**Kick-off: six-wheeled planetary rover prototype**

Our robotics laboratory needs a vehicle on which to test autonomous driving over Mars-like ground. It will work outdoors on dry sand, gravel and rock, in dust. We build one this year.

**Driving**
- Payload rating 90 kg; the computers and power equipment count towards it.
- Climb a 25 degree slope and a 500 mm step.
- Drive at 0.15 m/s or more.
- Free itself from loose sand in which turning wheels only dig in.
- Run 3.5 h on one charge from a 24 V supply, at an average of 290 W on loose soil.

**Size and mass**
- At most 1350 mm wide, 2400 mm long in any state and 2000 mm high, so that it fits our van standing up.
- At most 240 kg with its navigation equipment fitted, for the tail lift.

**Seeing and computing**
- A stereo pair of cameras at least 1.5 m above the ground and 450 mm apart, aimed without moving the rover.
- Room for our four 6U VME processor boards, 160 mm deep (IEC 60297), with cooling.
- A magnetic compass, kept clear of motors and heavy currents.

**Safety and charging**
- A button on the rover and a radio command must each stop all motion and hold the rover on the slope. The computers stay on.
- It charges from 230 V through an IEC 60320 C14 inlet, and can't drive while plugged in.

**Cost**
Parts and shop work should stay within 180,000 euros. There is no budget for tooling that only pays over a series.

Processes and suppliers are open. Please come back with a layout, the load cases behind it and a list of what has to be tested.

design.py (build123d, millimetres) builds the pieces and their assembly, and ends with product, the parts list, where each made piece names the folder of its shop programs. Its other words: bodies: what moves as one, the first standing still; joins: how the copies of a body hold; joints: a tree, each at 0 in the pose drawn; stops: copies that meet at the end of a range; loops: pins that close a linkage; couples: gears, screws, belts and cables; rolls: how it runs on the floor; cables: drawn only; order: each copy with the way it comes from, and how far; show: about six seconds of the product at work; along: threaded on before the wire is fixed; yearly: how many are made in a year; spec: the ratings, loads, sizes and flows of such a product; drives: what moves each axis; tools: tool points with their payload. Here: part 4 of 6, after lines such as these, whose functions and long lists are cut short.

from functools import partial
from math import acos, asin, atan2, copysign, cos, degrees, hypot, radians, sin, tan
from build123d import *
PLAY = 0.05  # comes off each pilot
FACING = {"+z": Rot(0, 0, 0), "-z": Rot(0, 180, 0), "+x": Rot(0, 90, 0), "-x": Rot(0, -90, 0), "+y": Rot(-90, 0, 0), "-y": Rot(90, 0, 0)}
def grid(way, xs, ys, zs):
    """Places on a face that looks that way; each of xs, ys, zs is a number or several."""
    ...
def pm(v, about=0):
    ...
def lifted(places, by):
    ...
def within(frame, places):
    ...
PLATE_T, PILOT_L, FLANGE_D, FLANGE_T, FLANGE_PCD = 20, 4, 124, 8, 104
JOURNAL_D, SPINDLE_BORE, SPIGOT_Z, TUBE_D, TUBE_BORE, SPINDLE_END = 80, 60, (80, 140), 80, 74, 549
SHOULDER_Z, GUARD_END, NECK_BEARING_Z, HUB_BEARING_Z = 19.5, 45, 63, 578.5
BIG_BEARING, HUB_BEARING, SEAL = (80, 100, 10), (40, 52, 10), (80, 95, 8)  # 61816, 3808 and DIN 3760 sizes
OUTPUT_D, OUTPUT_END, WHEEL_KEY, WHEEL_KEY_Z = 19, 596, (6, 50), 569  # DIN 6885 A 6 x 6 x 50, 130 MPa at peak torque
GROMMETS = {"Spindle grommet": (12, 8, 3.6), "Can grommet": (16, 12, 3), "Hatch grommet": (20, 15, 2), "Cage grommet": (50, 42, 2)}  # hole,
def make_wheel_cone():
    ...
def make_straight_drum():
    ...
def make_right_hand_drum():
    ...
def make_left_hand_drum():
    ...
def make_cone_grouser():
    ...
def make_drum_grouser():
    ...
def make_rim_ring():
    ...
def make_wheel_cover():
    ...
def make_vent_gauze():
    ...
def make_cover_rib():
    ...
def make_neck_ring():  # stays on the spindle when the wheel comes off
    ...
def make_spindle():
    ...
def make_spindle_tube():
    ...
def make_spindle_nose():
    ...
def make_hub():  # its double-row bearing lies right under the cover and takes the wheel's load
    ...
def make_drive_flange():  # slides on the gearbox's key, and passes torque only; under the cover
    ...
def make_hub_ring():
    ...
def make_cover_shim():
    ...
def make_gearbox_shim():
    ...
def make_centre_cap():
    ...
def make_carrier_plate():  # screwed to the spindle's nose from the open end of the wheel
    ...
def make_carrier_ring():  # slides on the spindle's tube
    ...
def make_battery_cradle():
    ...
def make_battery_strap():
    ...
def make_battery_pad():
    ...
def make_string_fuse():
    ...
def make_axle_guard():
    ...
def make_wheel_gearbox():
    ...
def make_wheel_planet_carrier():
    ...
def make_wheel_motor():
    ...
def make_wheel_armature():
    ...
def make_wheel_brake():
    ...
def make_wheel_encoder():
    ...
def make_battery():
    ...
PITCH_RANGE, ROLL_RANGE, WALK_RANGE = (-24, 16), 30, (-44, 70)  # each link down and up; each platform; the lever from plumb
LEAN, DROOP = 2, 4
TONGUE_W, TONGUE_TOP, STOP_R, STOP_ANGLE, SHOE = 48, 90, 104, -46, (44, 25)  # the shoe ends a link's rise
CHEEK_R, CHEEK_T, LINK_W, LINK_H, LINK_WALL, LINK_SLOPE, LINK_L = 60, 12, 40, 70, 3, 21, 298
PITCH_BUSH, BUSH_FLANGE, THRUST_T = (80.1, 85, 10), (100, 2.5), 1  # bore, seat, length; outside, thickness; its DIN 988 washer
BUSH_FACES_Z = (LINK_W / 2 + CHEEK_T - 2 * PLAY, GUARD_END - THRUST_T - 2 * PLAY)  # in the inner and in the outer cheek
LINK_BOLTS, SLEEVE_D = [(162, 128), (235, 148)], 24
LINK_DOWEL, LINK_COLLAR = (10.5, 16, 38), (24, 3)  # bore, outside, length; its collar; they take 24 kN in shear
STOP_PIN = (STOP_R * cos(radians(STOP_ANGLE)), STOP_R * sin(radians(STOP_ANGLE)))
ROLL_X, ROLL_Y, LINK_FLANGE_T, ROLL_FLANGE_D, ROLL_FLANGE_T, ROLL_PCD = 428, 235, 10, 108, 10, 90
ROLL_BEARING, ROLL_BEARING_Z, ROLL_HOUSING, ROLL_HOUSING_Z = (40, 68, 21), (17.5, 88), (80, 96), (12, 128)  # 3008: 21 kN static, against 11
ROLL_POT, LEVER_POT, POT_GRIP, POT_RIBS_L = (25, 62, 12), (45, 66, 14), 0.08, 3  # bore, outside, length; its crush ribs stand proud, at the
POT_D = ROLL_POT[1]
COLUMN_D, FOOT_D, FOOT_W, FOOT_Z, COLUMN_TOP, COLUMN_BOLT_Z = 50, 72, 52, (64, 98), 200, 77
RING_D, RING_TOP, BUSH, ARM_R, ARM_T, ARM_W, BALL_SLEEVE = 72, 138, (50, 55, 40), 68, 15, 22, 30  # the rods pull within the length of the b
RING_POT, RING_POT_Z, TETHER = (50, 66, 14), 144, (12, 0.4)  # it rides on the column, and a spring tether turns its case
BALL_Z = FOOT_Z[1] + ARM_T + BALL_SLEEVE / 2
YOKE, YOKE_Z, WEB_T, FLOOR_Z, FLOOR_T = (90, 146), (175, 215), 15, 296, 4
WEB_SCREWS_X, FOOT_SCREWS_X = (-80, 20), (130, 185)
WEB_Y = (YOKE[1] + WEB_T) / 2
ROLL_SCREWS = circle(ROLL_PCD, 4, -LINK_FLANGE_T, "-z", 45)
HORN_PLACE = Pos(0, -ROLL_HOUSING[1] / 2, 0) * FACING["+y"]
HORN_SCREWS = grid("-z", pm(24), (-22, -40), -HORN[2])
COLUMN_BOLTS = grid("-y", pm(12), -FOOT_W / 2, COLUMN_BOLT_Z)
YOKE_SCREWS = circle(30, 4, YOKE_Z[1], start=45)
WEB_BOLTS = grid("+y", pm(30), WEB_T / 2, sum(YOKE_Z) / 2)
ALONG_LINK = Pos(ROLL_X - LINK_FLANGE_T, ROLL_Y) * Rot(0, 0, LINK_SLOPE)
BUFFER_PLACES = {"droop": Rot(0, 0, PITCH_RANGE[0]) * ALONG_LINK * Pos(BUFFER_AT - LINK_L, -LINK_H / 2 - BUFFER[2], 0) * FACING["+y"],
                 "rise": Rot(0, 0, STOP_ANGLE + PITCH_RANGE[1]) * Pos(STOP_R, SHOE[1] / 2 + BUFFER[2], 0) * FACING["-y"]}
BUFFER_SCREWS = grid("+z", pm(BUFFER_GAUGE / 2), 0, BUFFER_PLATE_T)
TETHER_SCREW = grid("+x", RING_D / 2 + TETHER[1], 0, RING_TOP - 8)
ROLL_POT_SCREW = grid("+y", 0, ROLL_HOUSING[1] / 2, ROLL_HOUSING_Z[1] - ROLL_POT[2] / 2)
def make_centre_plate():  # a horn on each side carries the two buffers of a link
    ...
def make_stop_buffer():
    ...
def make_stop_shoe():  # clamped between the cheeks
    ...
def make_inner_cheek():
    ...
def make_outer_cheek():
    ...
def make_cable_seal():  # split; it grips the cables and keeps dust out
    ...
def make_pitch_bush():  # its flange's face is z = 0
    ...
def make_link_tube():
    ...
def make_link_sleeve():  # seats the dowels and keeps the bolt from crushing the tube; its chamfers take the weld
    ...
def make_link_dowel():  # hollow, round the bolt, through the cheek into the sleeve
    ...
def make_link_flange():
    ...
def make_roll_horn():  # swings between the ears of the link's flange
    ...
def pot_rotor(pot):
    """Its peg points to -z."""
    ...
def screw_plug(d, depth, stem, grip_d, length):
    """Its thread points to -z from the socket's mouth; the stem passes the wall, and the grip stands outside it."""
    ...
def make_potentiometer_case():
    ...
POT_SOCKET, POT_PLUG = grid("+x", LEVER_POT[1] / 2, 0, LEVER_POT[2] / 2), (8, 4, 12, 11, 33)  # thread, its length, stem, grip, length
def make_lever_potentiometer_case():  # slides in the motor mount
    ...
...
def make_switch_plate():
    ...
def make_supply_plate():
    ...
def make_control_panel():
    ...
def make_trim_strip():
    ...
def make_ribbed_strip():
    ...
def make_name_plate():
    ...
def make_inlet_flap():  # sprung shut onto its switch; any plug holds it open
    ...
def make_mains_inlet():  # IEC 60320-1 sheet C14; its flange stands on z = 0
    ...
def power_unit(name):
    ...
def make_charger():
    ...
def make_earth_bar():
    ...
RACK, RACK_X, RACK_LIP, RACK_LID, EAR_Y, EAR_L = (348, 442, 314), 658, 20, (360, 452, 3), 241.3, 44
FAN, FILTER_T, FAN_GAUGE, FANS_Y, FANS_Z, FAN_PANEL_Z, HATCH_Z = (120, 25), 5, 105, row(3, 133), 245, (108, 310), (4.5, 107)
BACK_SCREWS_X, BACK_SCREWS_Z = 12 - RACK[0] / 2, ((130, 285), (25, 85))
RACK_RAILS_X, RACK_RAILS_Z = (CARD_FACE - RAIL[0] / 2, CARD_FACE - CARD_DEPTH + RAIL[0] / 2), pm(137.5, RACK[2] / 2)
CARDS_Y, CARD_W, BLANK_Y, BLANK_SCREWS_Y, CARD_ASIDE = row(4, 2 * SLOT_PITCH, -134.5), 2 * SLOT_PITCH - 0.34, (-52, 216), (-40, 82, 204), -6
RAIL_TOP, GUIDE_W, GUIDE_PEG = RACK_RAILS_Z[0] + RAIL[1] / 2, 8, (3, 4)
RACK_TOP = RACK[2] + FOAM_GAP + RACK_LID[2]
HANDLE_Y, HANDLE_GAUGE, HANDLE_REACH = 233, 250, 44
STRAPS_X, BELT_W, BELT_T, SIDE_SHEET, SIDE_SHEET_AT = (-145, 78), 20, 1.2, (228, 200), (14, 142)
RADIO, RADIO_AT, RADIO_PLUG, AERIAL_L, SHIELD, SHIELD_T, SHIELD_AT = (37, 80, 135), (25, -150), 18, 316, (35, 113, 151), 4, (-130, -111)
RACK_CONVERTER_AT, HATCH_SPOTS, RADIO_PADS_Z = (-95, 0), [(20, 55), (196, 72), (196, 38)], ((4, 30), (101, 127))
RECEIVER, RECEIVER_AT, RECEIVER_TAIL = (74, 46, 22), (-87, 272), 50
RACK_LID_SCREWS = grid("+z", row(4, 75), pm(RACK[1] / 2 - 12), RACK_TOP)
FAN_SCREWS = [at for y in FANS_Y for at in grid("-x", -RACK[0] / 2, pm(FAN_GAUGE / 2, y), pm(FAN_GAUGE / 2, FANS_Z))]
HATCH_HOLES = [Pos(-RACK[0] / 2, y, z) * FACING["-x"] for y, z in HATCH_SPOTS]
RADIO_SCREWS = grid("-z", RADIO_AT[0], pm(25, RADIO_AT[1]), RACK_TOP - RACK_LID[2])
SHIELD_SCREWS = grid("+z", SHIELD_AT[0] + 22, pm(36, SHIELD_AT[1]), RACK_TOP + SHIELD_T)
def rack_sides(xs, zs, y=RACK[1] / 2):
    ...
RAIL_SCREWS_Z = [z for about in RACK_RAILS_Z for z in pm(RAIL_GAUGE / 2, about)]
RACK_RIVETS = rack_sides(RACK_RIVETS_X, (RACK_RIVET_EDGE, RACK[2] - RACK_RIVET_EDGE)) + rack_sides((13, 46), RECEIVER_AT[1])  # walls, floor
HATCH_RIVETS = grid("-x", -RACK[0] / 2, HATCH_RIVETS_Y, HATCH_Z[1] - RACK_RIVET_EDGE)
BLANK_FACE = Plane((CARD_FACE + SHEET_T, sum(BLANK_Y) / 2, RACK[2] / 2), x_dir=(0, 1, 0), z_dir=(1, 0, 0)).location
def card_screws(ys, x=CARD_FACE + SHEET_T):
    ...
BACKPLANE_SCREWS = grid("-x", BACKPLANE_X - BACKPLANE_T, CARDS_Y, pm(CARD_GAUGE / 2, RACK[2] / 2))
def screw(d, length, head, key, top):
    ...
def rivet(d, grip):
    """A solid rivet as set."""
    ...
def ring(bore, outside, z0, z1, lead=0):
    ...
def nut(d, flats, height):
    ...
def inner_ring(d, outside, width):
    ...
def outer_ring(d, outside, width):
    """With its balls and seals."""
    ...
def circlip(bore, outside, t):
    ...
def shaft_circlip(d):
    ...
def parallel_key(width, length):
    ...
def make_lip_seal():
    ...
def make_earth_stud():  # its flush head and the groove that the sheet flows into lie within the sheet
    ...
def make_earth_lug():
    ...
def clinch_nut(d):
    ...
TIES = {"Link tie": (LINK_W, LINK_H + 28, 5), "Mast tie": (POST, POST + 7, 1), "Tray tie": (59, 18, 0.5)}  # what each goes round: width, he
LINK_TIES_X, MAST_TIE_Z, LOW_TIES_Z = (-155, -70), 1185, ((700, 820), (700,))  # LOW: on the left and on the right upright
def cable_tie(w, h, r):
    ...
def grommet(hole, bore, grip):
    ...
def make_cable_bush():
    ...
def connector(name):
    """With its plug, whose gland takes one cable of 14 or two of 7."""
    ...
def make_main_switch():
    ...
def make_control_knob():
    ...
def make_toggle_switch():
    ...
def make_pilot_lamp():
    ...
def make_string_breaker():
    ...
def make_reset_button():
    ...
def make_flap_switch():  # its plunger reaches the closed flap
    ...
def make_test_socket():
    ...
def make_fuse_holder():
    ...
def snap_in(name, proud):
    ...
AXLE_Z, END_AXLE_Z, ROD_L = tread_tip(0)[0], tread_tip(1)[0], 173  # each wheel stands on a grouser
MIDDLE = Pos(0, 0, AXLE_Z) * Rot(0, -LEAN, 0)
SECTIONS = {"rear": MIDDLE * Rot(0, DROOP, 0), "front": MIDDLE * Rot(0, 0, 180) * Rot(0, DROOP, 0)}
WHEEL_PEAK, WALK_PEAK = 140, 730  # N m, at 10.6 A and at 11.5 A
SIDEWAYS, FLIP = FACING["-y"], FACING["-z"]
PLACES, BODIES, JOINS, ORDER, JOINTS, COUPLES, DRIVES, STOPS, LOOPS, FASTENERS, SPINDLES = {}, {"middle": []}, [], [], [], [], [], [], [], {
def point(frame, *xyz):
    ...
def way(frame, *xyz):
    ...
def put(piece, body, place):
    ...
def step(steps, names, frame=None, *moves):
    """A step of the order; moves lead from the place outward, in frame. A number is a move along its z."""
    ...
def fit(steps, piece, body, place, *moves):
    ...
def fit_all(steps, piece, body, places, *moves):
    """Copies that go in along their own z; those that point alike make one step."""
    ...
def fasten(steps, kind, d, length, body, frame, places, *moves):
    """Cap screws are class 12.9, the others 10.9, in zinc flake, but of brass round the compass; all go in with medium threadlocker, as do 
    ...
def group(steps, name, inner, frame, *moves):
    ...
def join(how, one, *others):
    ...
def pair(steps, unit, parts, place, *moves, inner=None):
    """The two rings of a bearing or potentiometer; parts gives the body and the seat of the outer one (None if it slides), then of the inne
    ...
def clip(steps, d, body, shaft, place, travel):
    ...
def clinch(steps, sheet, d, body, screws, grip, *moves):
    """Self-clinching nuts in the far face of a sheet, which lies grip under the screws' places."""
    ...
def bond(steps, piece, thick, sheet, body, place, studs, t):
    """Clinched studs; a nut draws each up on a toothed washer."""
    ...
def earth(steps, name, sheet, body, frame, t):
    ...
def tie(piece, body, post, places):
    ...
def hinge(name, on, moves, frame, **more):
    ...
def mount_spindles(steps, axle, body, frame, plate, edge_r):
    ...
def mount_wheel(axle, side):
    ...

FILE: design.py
def mount_links():
    """The middle axle with both frame links, and the linkage that keeps the mast between them."""
    plate = fit(ORDER, "Centre plate", "middle", MIDDLE * SIDEWAYS)
    mount_spindles(ORDER, "middle", "middle", MIDDLE * SIDEWAYS, plate, FLANGE_D / 2)
    frames, near, buffers = {end: at * SIDEWAYS for end, at in SECTIONS.items()}, {"rear": ("left", "right"), "front": ("right", "left")}, {}
    for end, turn in (("rear", Pos()), ("front", FLIP)):
        for name, seat in BUFFER_PLACES.items():
            buffers[end, name] = fit(ORDER, "Stop buffer", "middle", MIDDLE * SIDEWAYS * turn * seat, 30)
            fasten(ORDER, "Cap", 5, 12, "middle", MIDDLE * SIDEWAYS * turn * seat, BUFFER_SCREWS)
    for piece, outer in (("Inner cheek", 0), ("Outer cheek", 1)):
        for end, frame in frames.items():
            spindle, at, body = SPINDLES["middle", near[end][outer]]
            steps = []
            part = fit(steps, piece, f"{end} link", frame)
            join("press", part, fit(steps, "Pitch bush", f"{end} link", at * Pos(0, 0, BUSH_FACES_Z[outer]), 30))
            group(ORDER, f"{end} {piece}", steps, at, 150)
            fit(ORDER, "Thrust washer", body, at * Pos(0, 0, BUSH_FACES_Z[outer] + PLAY), 120)
            if outer:
                clip(ORDER, JOURNAL_D, body, spindle, at * Pos(0, 0, GUARD_END), 110)
    for end, frame in frames.items():
        link, steps, roll = f"{end} link", [], roll_frame(end)
        tube = fit(steps, "Link tube", link, frame * ALONG_LINK)
        join("weld", tube, *fit_all(steps, "Link sleeve", link, [frame * Pos(x, y) for x, y in LINK_BOLTS], 60), fit(steps, "Link flange", link, roll, 20))  # TIG, sleeves ground flush
        group(ORDER, link, steps, frame * ALONG_LINK, (200, 0, 0))
        shoe = fit(ORDER, "Stop shoe", link, frame * Pos(*STOP_PIN) * Rot(0, 0, STOP_ANGLE), (120, 0, 0))
        fasten(ORDER, "Cap", 12, 70, link, frame, [Pos(*STOP_PIN, LINK_W / 2 + CHEEK_T)], 150)
        for look, z in (("+z", LINK_W / 2 + CHEEK_T), ("-z", -GUARD_END)):
            fit_all(ORDER, "Link dowel", link, [frame * at for x, y in LINK_BOLTS for at in grid(look, x, y, z)], 60)
        inner_face, nuts = LINK_W / 2 + CHEEK_T + LINK_COLLAR[1], [Pos(x, y, -GUARD_END - LINK_COLLAR[1]) * FLIP for x, y in LINK_BOLTS]
        fasten(ORDER, "Cap", 10, 100, link, frame, [Pos(*LINK_BOLTS[1], inner_face)], 150)
        fit(ORDER, "Link nut", link, frame * nuts[1], 40)
        limits = [DROOP + angle for angle in PITCH_RANGE]
        hinge(f"{end} pitch", "middle", link, frame, range=limits, holds_by="load")  # the ground under the wheels sets it
        tie("Link tie", link, tube, [frame * ALONG_LINK * Pos(x, (TIES["Link tie"][1] - LINK_H) / 2, 0) * FACING["+x"] for x in LINK_TIES_X])
        STOPS.extend({"joint": f"{end} pitch", "at": at, "between": [striker, buffers[end, name]]} for at, striker, name in zip(limits, (tube, shoe), BUFFER_PLACES))

    column = fit(ORDER, "Column", "middle", MIDDLE, 150)
    fasten(ORDER, "Cap", 8, 50, "middle", MIDDLE, COLUMN_BOLTS, 160)
    pin = Pos(*LINK_BOLTS[0], inner_face + BALL_SLEEVE / 2)
    x, y, z = (Rot(0, DROOP, 0) * SIDEWAYS * pin).position
    turn = degrees(asin((ARM_R**2 + x**2 + y**2 + (z - BALL_Z) ** 2 - ROD_L**2) / (2 * ARM_R * hypot(x, y))) - atan2(-y, x))
    steps, swung = [], MIDDLE * Rot(0, 0, turn)
    balance = fit(steps, "Balance ring", "balance", swung)
    join("press", balance, fit(steps, "Ring bush", "balance", swung * Pos(0, 0, FOOT_Z[1]), -50))
    group(ORDER, "balance ring", steps, MIDDLE, 150)
    clip(ORDER, COLUMN_D, "middle", column, MIDDLE * Pos(0, 0, FOOT_Z[1] + BUSH[2] + 0.15), 130)
    pot = Pos(0, 0, RING_POT_Z)
    case, rotor = put("Pitch potentiometer case", "balance", swung * pot), put("Pitch potentiometer rotor", "middle", MIDDLE * pot)
    step(ORDER, [case, rotor], MIDDLE, 130)
    join("press", column, rotor)
    fasten(ORDER, "Button", 4, 8, "balance", swung, TETHER_SCREW)
    fit_all(ORDER, "Set screw", "middle", within(MIDDLE * pot, lifted(POT_COLLAR_SCREW, -PLAY / 2)), 40)
    hinge("balance", "middle", "balance", MIDDLE)
    for (end, frame), side in zip(frames.items(), (-1, 1)):
        body, steps, balls = f"{end} rod", [], (swung * Pos(0, side * ARM_R, BALL_Z), frame * pin)
        a, b = (at.position for at in balls)
        along = Plane(a, z_dir=b - a).location
        fit(steps, "Balance rod", body, along * Pos(0, 0, ROD_L / 2 + 60))
        for at, other, owner, z, out in zip(balls, (b, a), ("balance", f"{end} link"), (43, ROD_L - 48), (-1, 1)):
            ahead, up = (other - at.position).normalized(), Vector(way(at, 0, 0, 1))
            fit(steps, "Rod nut", body, along * Pos(0, 0, z), 40 * out)
            step(steps, [put("Rod end", body, Plane(at.position, x_dir=ahead, z_dir=up - ahead * up.dot(ahead)).location), put("Rod end ball", owner, at)], along, 40 * out)
        group(ORDER, body, steps, MIDDLE, 200)
        fasten(ORDER, "Cap", 10, 45, "balance", balls[0], [Pos(0, 0, BALL_SLEEVE / 2)], 130)
        fasten(ORDER, "Cap", 10, 130, f"{end} link", balls[1], [Pos(0, 0, BALL_SLEEVE / 2)], 180)
        fit(ORDER, "Link nut", f"{end} link", frame * nuts[0], 40)
        JOINTS.append({"name": body, "type": "ball", "on": "balance", "moves": body, "at": point(balls[0], 0, 0, 0), "axis": way(along, 0, 0, 1), "range": {"tilt": [-28, 28], "lean": [-60, 60], "turn": [-28, 28]}})
        LOOPS.append({"between": [body, f"{end} link"], "type": "ball", "at": point(balls[1], 0, 0, 0), "axis": way(balls[1], 0, 0, 1)})


def roll_frame(end):
    return SECTIONS[end] * Plane((ROLL_X, 0, ROLL_Y), x_dir=(0, 1, 0), z_dir=(1, 0, 0)).location


def walk_frame(end):
    return SECTIONS[end] * Pos(WALK_X, 0, WALK_Y) * SIDEWAYS


def lever_angle(end):
    """The lever's angle from its platform's plumb line, at which its wheels stand on the floor."""
    hang = DROOP + (LEAN if end == "front" else -LEAN)
    return hang - degrees(acos((walk_frame(end).position.Z - END_AXLE_Z) / LEVER_L))

def mount_platform(end):
    link, body, axle, drive = f"{end} link", f"{end} platform", f"{end} axle", f"{end} walking motor"
    roll, walk, steps = roll_frame(end), walk_frame(end), []
    lever_at, pin = walk * Rot(0, 0, lever_angle(end)), put("Roll pin", link, roll)
    housing = fit(steps, "Roll housing", body, roll)
    pair(steps, "Bearing 3008", ((body, housing), (link, pin)), roll * Pos(0, 0, ROLL_BEARING_Z[1]), -110)
    fit(steps, "Roll spacer", body, roll, -100)
    pair(steps, "Bearing 3008", ((body, housing), (link, pin)), roll * Pos(0, 0, ROLL_BEARING_Z[0]), -40)
    join("snap", housing, fit(steps, "Bore circlip", body, roll * Pos(0, 0, ROLL_BEARING_Z[0] - 2.5), -30))
    step(steps, pin, roll, -140)
    clip(steps, ROLL_BEARING[0], link, pin, roll * Pos(0, 0, ROLL_BEARING_Z[1] + ROLL_BEARING[2]), 50)
    pair(steps, "Potentiometer", ((body, housing), (link, pin)), roll * Pos(0, 0, ROLL_HOUSING_Z[1] - ROLL_POT[2]), 30)
    fit_all(steps, "Set screw", body, within(roll, lifted(ROLL_POT_SCREW, (POT_D - ROLL_HOUSING[1]) / 2 + 4)), 40)

    horn = fit(steps, "Roll horn", body, roll * HORN_PLACE, -40)
    fasten(steps, "Cap", 8, 40, body, roll * HORN_PLACE, HORN_SCREWS)

    def side(piece, out):
        join("press", housing, *fit_all(steps, "Dowel", body, within(walk, lifted(side_places(out, [SIDE_DOWEL_X]), -SIDE_T - 10)), 40))
        inner = []
        name = fit(inner, piece, body, walk)
        if out < 0:
            fit_all(inner, "Limit switch", body, within(walk, SWITCH_PLACES), 80)
            fit_all(inner, "Panel nut M8", body, within(walk, SWITCH_PLACES + [at * Pos(0, 0, -SIDE_T) * FLIP for at in SWITCH_PLACES]), 50)
        group(steps, name, inner, walk, out * 90)
        fasten(steps, "Cap", 8, 35, body, walk, side_places(out, SIDE_SCREWS_X))
        fit(steps, "Junction block", body, walk * Pos(JUNCTION_X, JUNCTION_Y, out * SIDE_Z[1]) * (FLIP if out < 0 else Pos()), 60)
        fasten(steps, "Cap", 4, 12, body, walk, junction_screws(out, SIDE_Z[1] + 4), 70)
        fit(steps, "Cable clip", body, walk * side_clip(out), 30)
        fasten(steps, "Button", 4, 10, body, walk * side_clip(out), [CLIP_SCREW])
        return name

    gear_side, inner = side("Gear side", 1), []
    lever = fit(inner, "Lever", axle, lever_at)
    shaft = fit(inner, "Lever shaft", axle, lever_at, -60)
    fasten(inner, "Cap", 8, 25, axle, lever_at, LEVER_SCREWS, 90)
    fit_all(inner, "Cable clip", axle, [lever_at * lever_clip(out) for out in (1, -1)], 30)
    fasten(inner, "Button", 4, 30, axle, lever_at * lever_clip(1), [CLIP_SCREW])
    fit(inner, "Nut", axle, lever_at * lever_clip(-1) * CLIP_SCREW, 30)
    group(steps, f"{end} lever", inner, walk, -120)
    motor_side = side("Motor side", -1)
    for seat, at in ((gear_side, walk * Pos(0, 0, LEVER_BEARING_Z[0])), (motor_side, walk * Pos(0, 0, LEVER_BEARING_Z[1] + LEVER_BEARING[2]) * FLIP)):
        pair(steps, "Bearing 6012", ((body, seat), (axle, shaft)), at, 110)
    clip(steps, LEVER_BEARING[0], axle, shaft, walk * Pos(0, 0, LEVER_BEARING_Z[1]) * FLIP, 100)

    def couple(steps, shaft, at, travel):
        """A hub of the coupling on its key; the set screw only holds it endwise."""
        join("press", shaft, fit(steps, "Coupling key", drive, at * Pos(GEARMOTOR_SHAFT / 2 - 0.6 * COUPLING_KEY[0], 0, COUPLING_HUB_L / 2), (5, 0, 0), travel))
        hub = []
        name = fit(hub, "Coupling hub", drive, at)
        fit_all(hub, "Set screw", drive, within(at, lifted(HUB_SCREW, (GEARMOTOR_SHAFT - COUPLING_D) / 2 + 0.4 * COUPLING_KEY[0] + 5)), 20)
        group(steps, name, hub, at, travel)

    inner, keyed = [], walk * Rot(0, 0, 90)
    input_shaft = fit(inner, "Input shaft", drive, keyed)
    couple(inner, input_shaft, keyed * Pos(0, 0, COUPLING_Z[1]) * Rot(180, 0, 0), 30)
    pair(inner, "Bearing 6902", ((axle, shaft), (drive, input_shaft)), walk * Pos(0, 0, INPUT_BEARING_Z[1]), 140)
    fit(inner, "Input spacer", drive, walk, 140)
    group(steps, f"{end} input shaft", inner, walk, -190)
    pair(steps, "Bearing 6902", ((axle, shaft), (drive, input_shaft)), walk * Pos(0, 0, INPUT_BEARING_Z[0]), 70)

    inner, pot = [], walk * Rot(0, 0, POT_TURN) * LEVER_POT_PLACE  # it goes on in plain view, turned by hand until its peg drops in
    pair(steps, "Lever potentiometer", ((body, None), (axle, shaft)), pot, 40, inner=lever_at * LEVER_POT_PLACE)
    motor, output = put("Walking motor", body, walk), put("Walking motor shaft", drive, walk)
    step(inner, [motor, output])
    mount = fit(inner, "Motor mount", body, walk, 50)
    fasten(inner, "Button", 4, 16, body, walk, GEARMOTOR_SCREWS, 60)
    join("press", mount, *fit_all(inner, "Cable bush", body, within(walk, MOUNT_GLAND), 30))
    couple(inner, output, walk * Pos(0, 0, COUPLING_Z[0]), 50)
    fit(inner, "Coupling disc", drive, walk, 30)
    group(steps, drive, inner, walk, -60)  # the input shaft is still free, and is turned from the gear side until the coupling meshes
    fasten(steps, "Cap", 4, 16, body, walk, MOUNT_SCREWS, 180)
    fit_all(steps, "Set screw", body, within(walk, lifted(LEVER_POT_SCREW, (LEVER_POT[1] - CAN_D) / 2 + 4)), 40)
    fit_all(steps, "Potentiometer plug", body, within(pot, POT_SOCKET), 30)
    can = fit(steps, "Motor can", body, walk, -150)
    join("snap", can, *fit_all(steps, "Can grommet", body, within(walk, CAN_GLAND), 30))
    fasten(steps, "Button", 4, 8, body, walk, CAN_SCREWS, 60)
    fit_all(steps, "Motor plug", body, within(walk, MOTOR_SOCKET), 30)

    fit(steps, "Cup shim", axle, lever_at, 100)
    cup = fit(steps, "Flexspline", axle, lever_at * Pos(0, 0, SPLINE_Z), 100)
    fit(steps, "Cup washer", axle, lever_at, 90)
    fasten(steps, "Cap", 6, 25, axle, lever_at, CUP_SCREWS, 110)
    fit(steps, "Circular spline", body, walk * Pos(0, 0, SPLINE_Z), 70)
    fit(steps, "Input sleeve", drive, walk, 70)
    join("press", input_shaft, fit(steps, "Input key", drive, keyed * Pos(INPUT_D / 2 - 0.6 * INPUT_KEY[0], 0, INPUT_KEY_Z), (10, 0, 0), 70))
    wave = fit(steps, "Wave generator", drive, walk * Pos(0, 0, SPLINE_Z), 70)
    fit(steps, "End washer", drive, walk * Pos(0, 0, WAVE_TOP), 50)
    fasten(steps, "Button", 4, 10, drive, walk, [Pos(0, 0, WAVE_TOP + 1.5)], 50)
    fit(steps, "Gear cover", body, walk, 70)  # over grease, with flange sealant on both faces of the circular spline
    fasten(steps, "Cap", 6, 35, body, walk, SPLINE_SCREWS, 70)

    mount_spindles(steps, end, axle, lever_at * Pos(0, -LEVER_L), lever, LEVER_DISC_R)
    for name in ("left", "right"):
        spindle, at, owner = SPINDLES[end, name]
        fit(steps, "Axle guard", axle, at, 150)
        clip(steps, JOURNAL_D, axle, spindle, at * Pos(0, 0, GUARD_END), 110)
    section, inner, clips = SECTIONS[end], [], [beam_clip(out) for out in (1, -1)]
    fit(steps, "Tray beam", body, section * Pos(BEAMS_X[0], 0, BEAM_Y + BEAM / 2), 40)
    beam = fit(inner, "Tray beam", body, section * Pos(BEAMS_X[1], 0, BEAM_Y + BEAM / 2))
    fit_all(inner, "Cable clip", body, within(walk, clips), 30)
    fasten(inner, "Button", 4, 10, body, walk, [at * CLIP_SCREW for at in clips])
    group(steps, beam, inner, section, 40)
    tray = fit(steps, "Tray", body, section, 20)
    fasten(steps, "Button", 6, 40, body, section, grid("+z", BEAMS_X, pm(sum(SIDE_Z) / 2), TRAY_TOP))
    group(ORDER, body, steps, roll, 200)
    fasten(ORDER, "Cap", 8, 20, link, roll, ROLL_SCREWS)
    if end == "rear":
        w, h, r = TIES["Tray tie"]
        tie("Tray tie", body, tray, [section * Plane((x, (WINDOW[1] + w) / 2, TRAY_TOP - h / 2), x_dir=(0, 1, 0), z_dir=(1, 0, 0)).location for x in WINDOWS_X])

    hinge(f"{end} roll", link, body, roll, range=[-ROLL_RANGE, ROLL_RANGE], holds_by="load")  # the ground under the wheels sets it
    STOPS.extend({"joint": f"{end} roll", "at": at, "between": [horn, next(name for name in BODIES[link] if name.startswith("Link flange"))]} for at in pm(ROLL_RANGE))
    hinge(f"{end} walk", body, axle, walk, range=[round(a - lever_angle(end), 1) for a in WALK_RANGE])
    hinge(drive, body, drive, walk)
    COUPLES.append({"follows": drive, "drive": f"{end} walk", "ratio": -160, "between": [wave, cup], "unit": True})
    DRIVES.append({"joint": f"{end} walk", "by": [motor, output], "rated": 500, "peak": WALK_PEAK, "speed": 8, "brake": True})  # 4.85 N m at 7.9 A and 215 rpm, 160 to 1, 65 %; the brake holds 920 N m


def fill_panel(steps, body, panel, face, parts):
    for name, spots in parts.items():
        places = [face * Pos(x, y) for x, y in spots]
        names = fit_all(steps, name, body, places, 40)
        if isinstance(CUTOUTS[name], tuple):
            join("snap", panel, *names)
        else:
            fit_all(steps, f"Panel nut M{CUTOUTS[name]}", body, [at * Pos(0, 0, -SHEET_T) * FLIP for at in places], 40)


CAGES = {"Left cage": MIDDLE * Pos(CAGE_X, -CAGE_Y, 0) * Rot(0, 0, 180), "Right cage": MIDDLE * Pos(CAGE_X, CAGE_Y, 0)}
HEAD = MIDDLE * Pos(MAST_X, 0, MAST_TOP)
CAMERA_FRAME = HEAD * Pos(0, 0, TILT_Z) * Rot(0, TILT, 0)


def low_panel_face(frame):
    return frame * Plane((0, SHEET_T, LOW_PANEL_Z), x_dir=(-1, 0, 0), z_dir=(0, 1, 0)).location


def mount_deck():
    body = "middle"
    fit(ORDER, "Yoke", body, MIDDLE, 200)
    fasten(ORDER, "Cap", 8, 30, body, MIDDLE, YOKE_SCREWS, 160)
    for y in pm(WEB_Y):
        fit(ORDER, "Yoke web", body, MIDDLE * Pos(0, y, 0), 200)
        fasten(ORDER, "Cap", 8, 30, body, MIDDLE * Rot(0, 0, 0 if y > 0 else 180) * Pos(0, WEB_Y, 0), WEB_BOLTS, 520)
    steps = []
    join("snap", fit(steps, "Floor", body, MIDDLE), fit(steps, "Edge trim", body, MIDDLE, 30))
    for frame in CAGES.values():
        bolt_unit(steps, "Feed block", body, frame * FEED_BLOCK_AT, FLOOR_T, 40, 12)
    for (name, frame), low, parts in zip(CAGES.items(), ("Fuse panel", "Connector panel"), (LEFT_PANEL, RIGHT_PANEL)):
        inner = []
        shell = fit(inner, name, body, frame)
        join("snap", shell, *fit_all(inner, "Cage grommet", body, within(frame, CAGE_HOLE), 20))
        bolt_unit(inner, "Bus block", body, frame * BUS_BLOCK_AT, SHEET_T, 120)
        step(inner, [put("Cage rail", body, frame * Pos(0, -RAIL[0] / 2, z)) for z in CAGE_RAILS_Z], frame, (0, 30, 0))
        fasten(inner, "Button", 4, 10, body, frame, CAGE_SCREWS)
        for x in MODULES_X:
            module, at = [], frame * Pos(x, 0, MODULE_Z)
            panel, board_at = fit(module, "Module panel", body, at), at * BOARD_PLACE
            join("press", panel, *fit_all(module, "Standoff", body, [board_at * Pos(x, y, -STANDOFF_L) for x, y in BOARD_HOLES], -20))
            card = []
            board = fit(card, "Servo board", body, board_at)
            join("solder", board, *[fit(card, terminal_name, body, board_at * Pos(TERMINAL_X, y, BOARD_T), 20) for terminal_name, y in zip(TERMINAL_CODES, TERMINALS_Y)])
            group(module, board, card, board_at, (-120, 0, 0))
            fasten(module, "Button", 3, 6, body, board_at, [Pos(x, y, BOARD_T) for x, y in BOARD_HOLES], 60)
            group(inner, panel, module, at, (0, 100, 0))
            fasten(inner, "Button", 4, 10, body, at, grid("+y", 0, SHEET_T, pm(MODULE_GAUGE / 2)), 40)
        plate, face = [], low_panel_face(frame)
        panel = fit(plate, low, body, face * Pos(0, 0, -SHEET_T))
        fill_panel(plate, body, panel, face, parts)
        if parts is LEFT_PANEL:
            join("snap", panel, *fit_all(plate, "Test socket", body, [face * Pos(x, y) for x, y in TEST_SOCKETS], 40))
        group(inner, low, plate, face, 60)
        fasten(inner, "Button", 4, 10, body, face * Pos(0, 0, -SHEET_T), LOW_PANEL_SCREWS, 70)
        group(steps, name, inner, frame, 30)
    fit_all(steps, "Front post", body, within(MIDDLE, grid("+z", FRONT_POST_X, FRONT_POST_Y, 0)), 250)
    fasten(steps, "Cap", 6, 16, body, MIDDLE, grid("-z", FRONT_POST_X, FRONT_POST_Y, FLOOR_Z))
    fasten(steps, "Cap", 4, 12, body, MIDDLE, [Pos(x, y, FLOOR_Z) * FLIP for x, y in RAIL_TOPS])
    group(ORDER, "floor", steps, MIDDLE, 100)
    fasten(ORDER, "Cap", 8, 20, body, MIDDLE, grid("+z", WEB_SCREWS_X, pm(WEB_Y), FLOOR_TOP), 270)

    steps = []  # the mast is TIG welded in a jig
    rung = fit(steps, "Mast rung", body, MIDDLE * Pos(MAST_X, 0, TIE_Z))
    uprights = [fit(steps, "Mast upright", body, MIDDLE * Pos(MAST_X, y, 0), (0, y, 0)) for y in pm(WEB_Y)]
    join("weld", rung, *uprights)
    join("weld", fit(steps, "Mast head bar", body, HEAD * Pos(0, 0, -HEAD_BAR[1] / 2), 30), *uprights)
    for upright, y in zip(uprights, pm(WEB_Y)):
        join("weld", upright, fit(steps, "Mast foot", body, MIDDLE * Pos(MAST_X, y, FLOOR_TOP), -30))
    inner = []
    fit(inner, "Mast plate", body, MIDDLE)
    for name in MAST_BOXES:
        fit(inner, name, body, MIDDLE, (50, 0, 0))
        fasten(inner, "Button", 4, 10, body, MIDDLE, mast_box_screws(name))
    group(steps, "mast plate", inner, MIDDLE, (40, 0, 0))
    fasten(steps, "Button", 4, 8, body, MIDDLE, MAST_PLATE_SCREWS, 60)
    group(ORDER, "mast", steps, MIDDLE, 260)
    fasten(ORDER, "Cap", 8, 25, body, MIDDLE, grid("+z", FOOT_SCREWS_X, pm(WEB_Y), FLOOR_TOP + MAST_FOOT[2]), 270)
    tie("Mast tie", body, uprights[1], [MIDDLE * Pos(MAST_X, WEB_Y + (TIES["Mast tie"][1] - POST) / 2, MAST_TIE_Z)])
    for upright, y, zs in zip(uprights, pm(WEB_Y), LOW_TIES_Z):
        tie("Mast tie", body, upright, [MIDDLE * Pos(MAST_X + (TIES["Mast tie"][1] - POST) / 2, y, z) * Rot(0, 0, -90) for z in zs])
    ribbons = [put("Ribbon cable", body, MIDDLE * Pos(0, 0, RIBBON_Z) * Rot(turn, 0, 0)) for turn in (0, 180)]
    step(ORDER, [put("Signal box", body, MIDDLE), *ribbons], MIDDLE, (120, 0, 0))
    fasten(ORDER, "Button", 4, 8, body, MIDDLE, SIGNAL_SCREWS, 60)

    steps = []
    fit(steps, "Deck", body, MIDDLE)
    fit_all(steps, "Stand post", body, within(MIDDLE, grid("+z", STAND_X, STAND_Y, 0)), 30)
    fasten(steps, "Cap", 6, 16, body, MIDDLE, grid("-z", STAND_X, STAND_Y, DECK_Z))
    fit(steps, "Stand bar", body, MIDDLE * Pos(STAND_X, 0, TIE_Z), 30)
    fasten(steps, "Button", 6, 30, body, MIDDLE, grid("+z", STAND_X, STAND_Y, TIE_Z + TIE / 2))
    fit(steps, "Inclinometer", body, MIDDLE, 270)
    fasten(steps, "Button", 4, 10, body, MIDDLE, INCLINOMETER_SCREWS)
    group(ORDER, "deck", steps, MIDDLE, 30, (-350, 0, 0))
    fasten(ORDER, "Sunk", 4, 12, body, MIDDLE, DECK_SCREWS, 300)
    fit(ORDER, "Tie bar", body, MIDDLE * Pos(0, 0, TIE_Z), 60)
    fasten(ORDER, "Button", 6, 35, body, MIDDLE, grid("-x", STAND_X - POST / 2, 0, TIE_Z) + grid("+x", MAST_BACK, 0, TIE_Z), 120)
    bar = MIDDLE * Pos(STAND_X, 0, TIE_Z)
    fit(ORDER, "Compass", body, bar, 100)
    fasten(ORDER, "Button", 4, 25, body, bar, COMPASS_SCREWS)

    base, pan, bracket = put("Pan base", body, HEAD), put("Pan body", "pan", HEAD), put("Tilt bracket", "tilt", CAMERA_FRAME)
    step(ORDER, [base, pan, bracket], HEAD, 30)
    fasten(ORDER, "Button", 6, 25, body, HEAD, HEAD_SCREWS, 40, (-150, 0, 0))
    steps = []
    fit(steps, "Camera bar", "tilt", CAMERA_FRAME)
    for y in CAMERAS_Y:
        fit(steps, "Camera", "tilt", CAMERA_FRAME * Pos(0, y, 0), -30)
        fasten(steps, "Cap", 4, 16, "tilt", CAMERA_FRAME * Pos(0, y, 0), CAMERA_SCREWS)
    group(ORDER, "stereo pair", steps, CAMERA_FRAME, 60)
    fasten(ORDER, "Cap", 4, 16, "tilt", CAMERA_FRAME, BRACKET_SCREWS)
    hinge("pan", body, "pan", HEAD, range=[-PAN_RANGE, PAN_RANGE])
    hinge("tilt", "pan", "tilt", CAMERA_FRAME * FACING["+y"], range=[a - TILT for a in TILT_RANGE])
    DRIVES.extend({"joint": joint, "by": by, "rated": 2.5, "peak": 3, "speed": 60, "brake": True} for joint, by in (("pan", [base, pan]), ("tilt", [pan, bracket])))  # brake: the worms lock themselves


CASE_FRAME, RACK_FRAME = SECTIONS["front"] * Pos(CASE_X, 0, TRAY_TOP + PAD_T), SECTIONS["rear"] * Pos(RACK_X, 0, TRAY_TOP + PAD_T)


def stand_on_tray(end, name, steps, skin):
    body, section = f"{end} platform", SECTIONS[end]
    fit_all(ORDER, "Tray pad", body, within(section, grid("+z", BEAMS_X, PADS_Y, TRAY_TOP)), 30)
    group(ORDER, name, steps, section, 60)
    fasten(ORDER, "Cap", 6, 45, body, section, grid("+z", BEAMS_X, PADS_Y, TRAY_TOP + PAD_T + skin), 370)
    for y in PADS_Y:
        fit_all(ORDER, "Lock nut", body, within(section, grid("-z", BEAMS_X, y, BEAM_Y)), 14, (0, 2.5 * y, 0))


def bolt_unit(steps, name, body, place, skin, travel, screw_l=10):
    """A unit of the supply, on screws that come up through the floor of its case."""
    fit(steps, name, body, place * Pos(0, 0, skin), travel)
    fasten(steps, "Button", 4, screw_l, body, place, [at * FLIP for at in unit_screws(name, 0)])
    fit_all(steps, "Nut", body, within(place, unit_screws(name, skin + UNIT_FOOT_T)), travel)


def mount_case():
    body, frame, steps = "front platform", CASE_FRAME, []
    base = fit(steps, "Case base", body, frame)
    earth(steps, "Case base", base, body, frame, CASE_SKIN)
    bond(steps, "Earth bar", EARTH_BAR_FOOT_T, base, body, frame * EARTH_BAR_AT, EARTH_BAR_STUDS, CASE_SKIN)
    for name, spots in CASE_UNITS.items():
        for x, y in spots:
            bolt_unit(steps, name, body, frame * Pos(x, y), CASE_SKIN, 90)
    fit_all(steps, "Case post", body, [frame * Pos(x, y) for x, y in CASE_POSTS], 90)
    for name, turn in (("Inlet side", 0), ("Case side", 180)):
        inner, at = [], frame * Rot(0, 0, turn)
        side = fit(inner, name, body, at)
        clinch(inner, side, 3, body, within(at, lip_screws(SIDE_FACE)), SHEET_T, 10, (0, -60, 0))
        earth(inner, name, side, body, at, SHEET_T)
        strips = fit_all(inner, "Trim strip", body, within(at, grid("+y", 0, SIDE_FACE, (4 + TRIM_H / 2, CASE[2] - 4 - TRIM_H / 2))), 20)
        join("glue", side, *strips, *fit_all(inner, "Ribbed strip", body, within(at, grid("+y", 0, SIDE_FACE, 4.5 + 1.5 * TRIM_H)), 20))
        join("glue", strips[0], fit(inner, "Name plate", body, at * grid("+y", 0, SIDE_FACE + TRIM_T, 7 + NAME_PLATE[1] / 2)[0], 20))
        if not turn:
            clinch(inner, side, 3, body, within(at * INLET_PLACE, INLET_SCREWS), INLET[2] + SHEET_T, 40)
            fit(inner, "Inlet plate", body, at * INLET_PLACE, 40)
            fit(inner, "Mains inlet", body, at * INLET_PLACE * Pos(0, 0, TRIM_T), 40)
            fasten(inner, "Sunk", 3, 10, body, at * INLET_PLACE * Pos(0, 0, TRIM_T), INLET_SCREWS)
            switch = at * INLET_PLACE * Pos(FLAP_SWITCH_X, 0, TRIM_T)
            fit(inner, "Flap switch", body, switch, 40)
            fit(inner, "Panel nut M12", body, switch * Pos(0, 0, -TRIM_T - SHEET_T) * FLIP, 40)
            clinch(inner, side, 3, body, within(at * FLAP_PLACE, FLAP_SCREWS), FLAP_T + SHEET_T)
            fit(inner, "Inlet flap", body, at * FLAP_PLACE, 30)
            fasten(inner, "Button", 3, 8, body, at * FLAP_PLACE, FLAP_SCREWS)
        group(steps, name, inner, at, (0, 60, 0))
    for name, turn in (("Control panel", -90), ("Power panel", 90)):
        inner, at = [], frame * Rot(0, 0, turn)
        panel = fit(inner, name, body, at)
        clinch(inner, panel, 3, body, within(at, lip_screws(END_FACE)), SHEET_T, 10, (0, -60, 0))
        earth(inner, name, panel, body, at, SHEET_T)
        if turn > 0:
            fill_panel(inner, body, panel, at * END_PANEL_FACE, POWER_PANEL)
        else:
            for plate, face in [(plate, at * place) for plate in FACIAS for place in facia_places(plate)]:
                clinch(inner, panel, 4, body, within(face, facia_screws(plate)), 2 * SHEET_T, 50)
                filled = []
                sheet = fit(filled, plate, body, face)
                earth(filled, plate, sheet, body, face, SHEET_T)
                fill_panel(filled, body, sheet, face, FACIAS[plate][0])
                group(inner, sheet, filled, face, 40)
                fasten(inner, "Button", 4, 8, body, face, facia_screws(plate), 45)
        group(steps, name, inner, at, (0, 60, 0))
    fasten(steps, "Button", 3, 8, body, frame, [Pos(x, y) * FLIP for x, y in LID_SPOTS])
    stand_on_tray("front", "front case", steps, CASE_SKIN)
    steps = []
    earth(steps, "Case lid", fit(steps, "Case lid", body, frame * Pos(0, 0, CASE[2])), body, frame, CASE_SKIN)
    group(ORDER, "case lid", steps, frame, 30)
    fasten(ORDER, "Sunk", 3, 8, body, frame, [Pos(x, y, CASE[2]) for x, y in LID_SPOTS])


def mount_rack():
    body, frame, steps, inner = "rear platform", RACK_FRAME, [], []
    shell = fit(steps, "Rack body", body, frame)
    join("stake", shell, *fit_all(steps, "Rack rivet", body, within(frame, RACK_RIVETS), 20))
    clinch(steps, shell, 4, body, within(frame, RACK_LID_SCREWS), RACK_TOP - RACK[2] + SHEET_T, 10, (RACK[0], 0, 0))
    for x, out in zip(RACK_RAILS_X[::-1], (220, 60)):
        rails = [put("Rack rail", body, frame * Pos(x, 0, z) * turn) for z, turn in zip(RACK_RAILS_Z, (Pos(), FLIP))]
        step(steps, rails, frame, (out, 0, 0))
        if x < 0:
            fasten(steps, "Button", 4, 10, body, frame, rack_sides(x, RAIL_SCREWS_Z))
            fit(steps, "Backplane", body, frame, (-180, 0, 0))
            fasten(steps, "Cap", 2.5, 10, body, frame, BACKPLANE_SCREWS, 180)
    bolt_unit(steps, "Converter", body, frame * Pos(*RACK_CONVERTER_AT), SHEET_T, 330)
    for turn in (0, 180):
        ear, at = [], frame * Pos(0, 0, RACK[2] / 2) * Rot(turn, 0, 0)
        fit(ear, "Rack ear", body, at)
        fit(ear, "Rack handle", body, at * Pos(RACK[0] / 2 + SHEET_T, HANDLE_Y, 0), (30, 0, 0))
        fasten(ear, "Button", 5, 10, body, at, grid("-x", RACK[0] / 2, HANDLE_Y, pm(HANDLE_GAUGE / 2)), 70)
        group(steps, f"ear {turn}", ear, at, (0, 30, 0))
    fasten(steps, "Button", 4, 12, body, frame, rack_sides(RACK_RAILS_X[0], RAIL_SCREWS_Z, RACK[1] / 2 + SHEET_T), 40)
    for rail, z, turn in zip(rails, (RAIL_TOP, RACK[2] - RAIL_TOP), (Pos(), FLIP)):
        join("press", rail, *fit_all(steps, "Card guide", body, [frame * Pos(sum(RACK_RAILS_X) / 2, y + CARD_ASIDE, z) * turn for y in CARDS_Y], GUIDE_PEG[1] + 0.5, (200 if z < RACK[2] / 2 else -200, 0, 0)))
    clinch(inner, fit(inner, "Fan panel", body, frame), 4, body, within(frame, rack_sides(BACK_SCREWS_X, BACK_SCREWS_Z[0])), 2 * SHEET_T, 10, (-60, 0, 0))
    fans = within(frame, grid("+x", SHEET_T - RACK[0] / 2, FANS_Y, FANS_Z))
    fit_all(inner, "Fan filter", body, fans, 40)
    fit_all(inner, "Fan", body, lifted(fans, FILTER_T), 40)
    fasten(inner, "Button", 4, 16, body, frame, FAN_SCREWS)
    group(steps, "fan panel", inner, frame, (-50, 0, 0))
    inner = []
    hatch = fit(inner, "Supply hatch", body, frame)
    join("stake", hatch, *fit_all(inner, "Rack rivet", body, within(frame, HATCH_RIVETS), 20))
    clinch(inner, hatch, 4, body, within(frame, rack_sides(BACK_SCREWS_X, BACK_SCREWS_Z[1])), 2 * SHEET_T, 10, (-60, 0, 0))
    join("snap", hatch, *fit_all(inner, "Hatch grommet", body, within(frame, HATCH_HOLES), 30))
    group(steps, "hatch", inner, frame, (-50, 0, 0))
    fasten(steps, "Button", 4, 8, body, frame, rack_sides(BACK_SCREWS_X, sum(BACK_SCREWS_Z, ())), 40)
    join("glue", shell, *fit_all(steps, "Side sheet", body, within(frame, rack_sides(*SIDE_SHEET_AT)), 40), fit(steps, "Receiver", body, frame * grid("-y", RECEIVER_AT[0], -RACK[1] / 2, RECEIVER_AT[1])[0], 40))
    stand_on_tray("rear", "rack", steps, SHEET_T)
    step(ORDER, [put("Processor board", body, frame * Pos(0, y, 0)) for y in CARDS_Y], frame, (260, 0, 0))
    inner = []
    fill_panel(inner, body, fit(inner, "Rack panel", body, frame), frame * BLANK_FACE, RACK_PANEL)
    group(ORDER, "rack panel", inner, frame, (120, 0, 0))
    fasten(ORDER, "Cap", 2.5, 10, body, frame, card_screws([*CARDS_Y, *BLANK_SCREWS_Y]), 100)
    fit(ORDER, "Rack gasket", body, frame, 30)
    fit_all(ORDER, "Lid spacer", body, within(frame, lifted(RACK_LID_SCREWS, RACK[2] - RACK_TOP)), 30)
    inner = []
    lid = fit(inner, "Rack lid", body, frame)
    clinch(inner, lid, 4, body, within(frame, SHIELD_SCREWS), SHIELD_T + RACK_LID[2])
    step(inner, [put("Radio", body, frame * Pos(*RADIO_AT, RACK_TOP)), put("Aerial", body, frame * Pos(*RADIO_AT, RACK_TOP + RADIO[2]))], frame, 30)
    fasten(inner, "Button", 4, 10, body, frame, RADIO_SCREWS)
    fit(inner, "Upright plate", body, frame * Pos(*SHIELD_AT, RACK_TOP), 30)
    fasten(inner, "Button", 4, 10, body, frame, SHIELD_SCREWS, 170)
    group(ORDER, "rack lid", inner, frame, 30)
    fasten(ORDER, "Sunk", 4, 12, body, frame, RACK_LID_SCREWS, 40)
    tie("Lashing strap", body, lid, [frame * Pos(x, 0, 0) for x in STRAPS_X])


mount_links()
for end in SECTIONS:
    mount_platform(end)
mount_deck()
for axle, side in list(SPINDLES):
    mount_wheel(axle, side)
mount_case()
mount_rack()

def copies(piece, shape):
    return [at * shape for at in PLACES[piece]]


if __name__ == "__main__":
    assembly = Compound(children=[
        *copies("Centre plate", make_centre_plate()),  # Centre plate
        *copies("Cable seal", make_cable_seal()),  # Cable seal
        *copies("Spindle", make_spindle()),  # Spindle
        *copies("Spindle tube", make_spindle_tube()),  # Spindle tube
        *copies("Inner cheek", make_inner_cheek()),  # Inner cheek
        *copies("Bearing 61816 outer ring", outer_ring(*BIG_BEARING)),  # Bearing 61816 outer ring
        *copies("Bearing 61816 inner ring", inner_ring(*BIG_BEARING)),  # Bearing 61816 inner ring
        *copies("Pitch bush", make_pitch_bush()),  # Pitch bush
        *copies("Thrust washer", ring(PITCH_BUSH[0], BUSH_FLANGE[0], 0, THRUST_T)),  # Thrust washer
        *copies("Outer cheek", make_outer_cheek()),  # Outer cheek
        *copies("Circlip 80", shaft_circlip(80)),  # Circlip 80
        *copies("Link tube", make_link_tube()),  # Link tube
        *copies("Link sleeve", make_link_sleeve()),  # Link sleeve
        *copies("Link flange", make_link_flange()),  # Link flange
        *copies("Stop buffer", make_stop_buffer()),  # Stop buffer
        *copies("Stop shoe", make_stop_shoe()),  # Stop shoe
        *copies("Link dowel", make_link_dowel()),  # Link dowel
        *copies("Link nut", nut(10, 16, 11.4)),  # Link nut
        *copies("Link tie", cable_tie(*TIES["Link tie"])),  # Link tie
        *copies("Column", make_column()),  # Column
        *copies("Balance ring", make_balance_ring()),  # Balance ring
        *copies("Ring bush", ring(BUSH[0], BUSH[1] + 0.06, 0, BUSH[2], 0.5)),  # Ring bush
        *copies("Circlip 50", shaft_circlip(50)),  # Circlip 50
        *copies("Pitch potentiometer case", make_pitch_potentiometer_case()),  # Pitch potentiometer case
        *copies("Pitch potentiometer rotor", make_pitch_potentiometer_rotor()),  # Pitch potentiometer rotor
        *copies("Balance rod", ring(0, 10, -120, 0, 0.6)),  # Balance rod
        *copies("Rod nut", nut(10, 16, 5)),  # Rod nut
        *copies("Rod end", make_rod_end()),  # Rod end
        *copies("Rod end ball", make_rod_end_ball()),  # Rod end ball
        *copies("Roll pin", make_roll_pin()),  # Roll pin
        *copies("Roll housing", make_roll_housing()),  # Roll housing
        *copies("Bearing 3008 outer ring", outer_ring(*ROLL_BEARING)),  # Bearing 3008 outer ring
        *copies("Bearing 3008 inner ring", inner_ring(*ROLL_BEARING)),  # Bearing 3008 inner ring
        *copies("Roll spacer", make_roll_spacer()),  # Roll spacer
        *copies("Bore circlip", circlip(61, 71, 2.5)),  # Bore circlip
        *copies("Circlip 40", shaft_circlip(40)),  # Circlip 40
        *copies("Potentiometer case", make_potentiometer_case()),  # Potentiometer case
        *copies("Potentiometer rotor", pot_rotor(ROLL_POT)),  # Potentiometer rotor
        *copies("Lever potentiometer case", make_lever_potentiometer_case()),  # Lever potentiometer case
        *copies("Lever potentiometer rotor", pot_rotor(LEVER_POT)),  # Lever potentiometer rotor
        *copies("Roll horn", make_roll_horn()),  # Roll horn
        *copies("Dowel", ring(0, 6, 0, 24, 0.6)),  # Dowel
        *copies("Gear side", make_gear_side()),  # Gear side
        *copies("Junction block", make_junction_block()),  # Junction block
        *copies("Lever", make_lever()),  # Lever
        *copies("Lever shaft", make_lever_shaft()),  # Lever shaft
        *copies("Motor side", make_motor_side()),  # Motor side
        *copies("Bearing 6012 outer ring", outer_ring(*LEVER_BEARING)),  # Bearing 6012 outer ring
        *copies("Bearing 6012 inner ring", inner_ring(*LEVER_BEARING)),  # Bearing 6012 inner ring
        *copies("Circlip 60", shaft_circlip(60)),  # Circlip 60
        *copies("Limit switch", make_limit_switch()),  # Limit switch
        *copies("Panel nut M8", nut(8, 13, 4)),  # Panel nut M8
        *copies("Cable clip", make_cable_clip()),  # Cable clip
        *copies("Walking motor", make_walking_motor()),  # Walking motor
        *copies("Walking motor shaft", make_walking_motor_shaft()),  # Walking motor shaft
        *copies("Input shaft", make_input_shaft()),  # Input shaft
        *copies("Bearing 6902 outer ring", outer_ring(*INPUT_BEARING)),  # Bearing 6902 outer ring
        *copies("Bearing 6902 inner ring", inner_ring(*INPUT_BEARING)),  # Bearing 6902 inner ring
        *copies("Input spacer", make_input_spacer()),  # Input spacer
        *copies("Input sleeve", make_input_sleeve()),  # Input sleeve
        *copies("Coupling hub", make_coupling_hub()),  # Coupling hub
        *copies("Coupling disc", make_coupling_disc()),  # Coupling disc
        *copies("Coupling key", parallel_key(*COUPLING_KEY)),  # Coupling key
        *copies("Set screw", screw(4, 5, [(2, 0)], 2, 0)),  # Set screw
        *copies("Motor mount", make_motor_mount()),  # Motor mount
        *copies("Motor can", make_motor_can()),  # Motor can
        *copies("Can grommet", grommet(*GROMMETS["Can grommet"])),  # Can grommet
        *copies("Cable bush", make_cable_bush()),  # Cable bush
        *copies("Motor plug", screw_plug(*MOTOR_PLUG)),  # Motor plug
        *copies("Potentiometer plug", screw_plug(*POT_PLUG)),  # Potentiometer plug
        *copies("Cup shim", make_cup_shim()),  # Cup shim
        *copies("Flexspline", make_strain_wave_cup_flexspline()),  # Flexspline
        *copies("Cup washer", make_cup_washer()),  # Cup washer
        *copies("Circular spline", make_strain_wave_cup_circular_spline()),  # Circular spline
        *copies("Input key", parallel_key(*INPUT_KEY)),  # Input key
        *copies("Wave generator", make_strain_wave_cup_wave_generator()),  # Wave generator
        *copies("End washer", ring(4.3, 20, 0, 1.5)),  # End washer
        *copies("Gear cover", make_gear_cover()),  # Gear cover
        *copies("Axle guard", make_axle_guard()),  # Axle guard
        *copies("Tray beam", make_tray_beam()),  # Tray beam
        *copies("Tray", make_tray()),  # Tray
        *copies("Tray tie", cable_tie(*TIES["Tray tie"])),  # Tray tie
        *copies("Yoke", make_yoke()),  # Yoke
        *copies("Yoke web", make_yoke_web()),  # Yoke web
        *copies("Floor", make_floor()),  # Floor
        *copies("Edge trim", make_edge_trim()),  # Edge trim
        *copies("Left cage", make_left_cage()),  # Left cage
        *copies("Cage grommet", grommet(*GROMMETS["Cage grommet"])),  # Cage grommet
        *copies("Cage rail", make_cage_rail()),  # Cage rail
        *copies("Module panel", make_module_panel()),  # Module panel
        *copies("Standoff", ring(3, 4.2, 0, STANDOFF_L)),  # Standoff
        *copies("Servo board", make_servo_board()),  # Servo board
        *copies("Supply terminal", terminal("Supply terminal")),  # Supply terminal
        *copies("Axis terminal", terminal("Axis terminal")),  # Axis terminal
        *copies("Fuse panel", make_fuse_panel()),  # Fuse panel
        *copies("Rocker switch", snap_in("Rocker switch", 4)),  # Rocker switch
        *copies("Control knob", make_control_knob()),  # Control knob
        *copies("Panel nut M12", nut(12, 15, 3)),  # Panel nut M12
        *copies("Pilot lamp", make_pilot_lamp()),  # Pilot lamp
        *copies("Fuse holder", make_fuse_holder()),  # Fuse holder
        *copies("Test socket", make_test_socket()),  # Test socket
        *copies("Right cage", make_right_cage()),  # Right cage
        *copies("Connector panel", make_connector_panel()),  # Connector panel
        *copies("Round connector", connector("Round connector")),  # Round connector
        *copies("Power connector", connector("Power connector")),  # Power connector
        *copies("Bus connector", connector("Bus connector")),  # Bus connector
        *copies("String connector", connector("String connector")),  # String connector
        *copies("Stop connector", connector("Stop connector")),  # Stop connector
        *copies("String breaker", make_string_breaker()),  # String breaker
        *copies("Reset button", make_reset_button()),  # Reset button
        *copies("Panel nut M22", nut(22, 27, 4)),  # Panel nut M22
        *copies("Front post", make_front_post()),  # Front post
        *copies("Mast rung", make_mast_rung()),  # Mast rung
        *copies("Mast upright", make_mast_upright()),  # Mast upright
        *copies("Mast head bar", make_mast_head_bar()),  # Mast head bar
        *copies("Mast foot", make_mast_foot()),  # Mast foot
        *copies("Mast plate", make_mast_plate()),  # Mast plate
        *copies("Head controller", mast_box("Head controller")),  # Head controller
        *copies("Video splitter", mast_box("Video splitter")),  # Video splitter
        *copies("Mast tie", cable_tie(*TIES["Mast tie"])),  # Mast tie
        *copies("Ribbon cable", make_ribbon_cable()),  # Ribbon cable
        *copies("Signal box", make_signal_box()),  # Signal box
        *copies("Deck", make_deck()),  # Deck
        *copies("Stand post", make_stand_post()),  # Stand post
        *copies("Stand bar", make_stand_bar()),  # Stand bar
        *copies("Inclinometer", make_inclinometer()),  # Inclinometer
        *copies("Tie bar", make_tie_bar()),  # Tie bar
        *copies("Compass", make_compass()),  # Compass
        *copies("Pan base", make_pan_base()),  # Pan base
        *copies("Pan body", make_pan_body()),  # Pan body
        *copies("Tilt bracket", make_tilt_bracket()),  # Tilt bracket
        *copies("Camera bar", make_camera_bar()),  # Camera bar
        *copies("Camera", make_camera()),  # Camera
        *copies("Wheel cone", make_wheel_cone()),  # Wheel cone
        *copies("Straight drum", make_straight_drum()),  # Straight drum
        *copies("Rim ring", make_rim_ring()),  # Rim ring
        *copies("Cone grouser", make_cone_grouser()),  # Cone grouser
        *copies("Seam rivet", rivet(3, 3.8)),  # Seam rivet
        *copies("Grouser rivet", rivet(3, 4.3)),  # Grouser rivet
        *copies("Drum grouser", make_drum_grouser()),  # Drum grouser
        *copies("Drum rivet", rivet(3, 4.8)),  # Drum rivet
        *copies("Neck ring", make_neck_ring()),  # Neck ring
        *copies("Lip seal", make_lip_seal()),  # Lip seal
        *copies("Spindle grommet", grommet(*GROMMETS["Spindle grommet"])),  # Spindle grommet
        *copies("Wheel gearbox", make_wheel_gearbox()),  # Wheel gearbox
        *copies("Wheel motor", make_wheel_motor()),  # Wheel motor
        *copies("Wheel brake", make_wheel_brake()),  # Wheel brake
        *copies("Wheel encoder", make_wheel_encoder()),  # Wheel encoder
        *copies("Wheel planet carrier", make_wheel_planet_carrier()),  # Wheel planet carrier
        *copies("Wheel armature", make_wheel_armature()),  # Wheel armature
        *copies("Gearbox shim", make_gearbox_shim()),  # Gearbox shim
        *copies("Spindle nose", make_spindle_nose()),  # Spindle nose
        *copies("Wheel key", parallel_key(*WHEEL_KEY)),  # Wheel key
        *copies("Carrier plate", make_carrier_plate()),  # Carrier plate
        *copies("Carrier ring", make_carrier_ring()),  # Carrier ring
        *copies("Battery cradle", make_battery_cradle()),  # Battery cradle
        *copies("Clinch nut M4", clinch_nut(4)),  # Clinch nut M4
        *copies("String fuse", make_string_fuse()),  # String fuse
        *copies("Battery", make_battery()),  # Battery
        *copies("Battery strap", make_battery_strap()),  # Battery strap
        *copies("Battery pad", make_battery_pad()),  # Battery pad
        *copies("Hub", make_hub()),  # Hub
        *copies("Drive flange", make_drive_flange()),  # Drive flange
        *copies("Bearing 3808 outer ring", outer_ring(*HUB_BEARING)),  # Bearing 3808 outer ring
        *copies("Bearing 3808 inner ring", inner_ring(*HUB_BEARING)),  # Bearing 3808 inner ring
        *copies("Cover shim", make_cover_shim()),  # Cover shim
        *copies("Wheel cover", make_wheel_cover()),  # Wheel cover
        *copies("Cover rib", make_cover_rib()),  # Cover rib
        *copies("Vent gauze", make_vent_gauze()),  # Vent gauze
        *copies("Rib rivet", rivet(2.5, 2.9)),  # Rib rivet
        *copies("Hub ring", make_hub_ring()),  # Hub ring
        *copies("Centre cap", make_centre_cap()),  # Centre cap
        *copies("Left hand drum", make_left_hand_drum()),  # Left hand drum
        *copies("Right hand drum", make_right_hand_drum()),  # Right hand drum
        *copies("Case base", make_case_base()),  # Case base
        *copies("Earth stud", make_earth_stud()),  # Earth stud
        *copies("Earth lug", make_earth_lug()),  # Earth lug
        *copies("Earth bar", make_earth_bar()),  # Earth bar
        *copies("Toothed washer", ring(4.3, 8, 0, TOOTHED_T)),  # Toothed washer
        *copies("Nut", nut(4, 7, NUT_H)),  # Nut
        *copies("Converter", power_unit("Converter")),  # Converter
        *copies("Charger", make_charger()),  # Charger
        *copies("Contactor", power_unit("Contactor")),  # Contactor
        *copies("Fuse block", power_unit("Fuse block")),  # Fuse block
        *copies("Bus block", power_unit("Bus block")),  # Bus block
        *copies("Feed block", power_unit("Feed block")),  # Feed block
        *copies("Safety relay", power_unit("Safety relay")),  # Safety relay
        *copies("Brake chopper", power_unit("Brake chopper")),  # Brake chopper
        *copies("Case post", make_case_post()),  # Case post
        *copies("Inlet side", make_inlet_side()),  # Inlet side
        *copies("Clinch nut M3", clinch_nut(3)),  # Clinch nut M3
        *copies("Trim strip", make_trim_strip()),  # Trim strip
        *copies("Ribbed strip", make_ribbed_strip()),  # Ribbed strip
        *copies("Name plate", make_name_plate()),  # Name plate
        *copies("Mains inlet", make_mains_inlet()),  # Mains inlet
        *copies("Inlet plate", make_inlet_plate()),  # Inlet plate
        *copies("Inlet flap", make_inlet_flap()),  # Inlet flap
        *copies("Flap switch", make_flap_switch()),  # Flap switch
        *copies("Case side", make_case_side()),  # Case side
        *copies("Control panel", make_control_panel()),  # Control panel
        *copies("Switch plate", make_switch_plate()),  # Switch plate
        *copies("Supply plate", make_supply_plate()),  # Supply plate
        *copies("Main switch", make_main_switch()),  # Main switch
        *copies("Toggle switch", make_toggle_switch()),  # Toggle switch
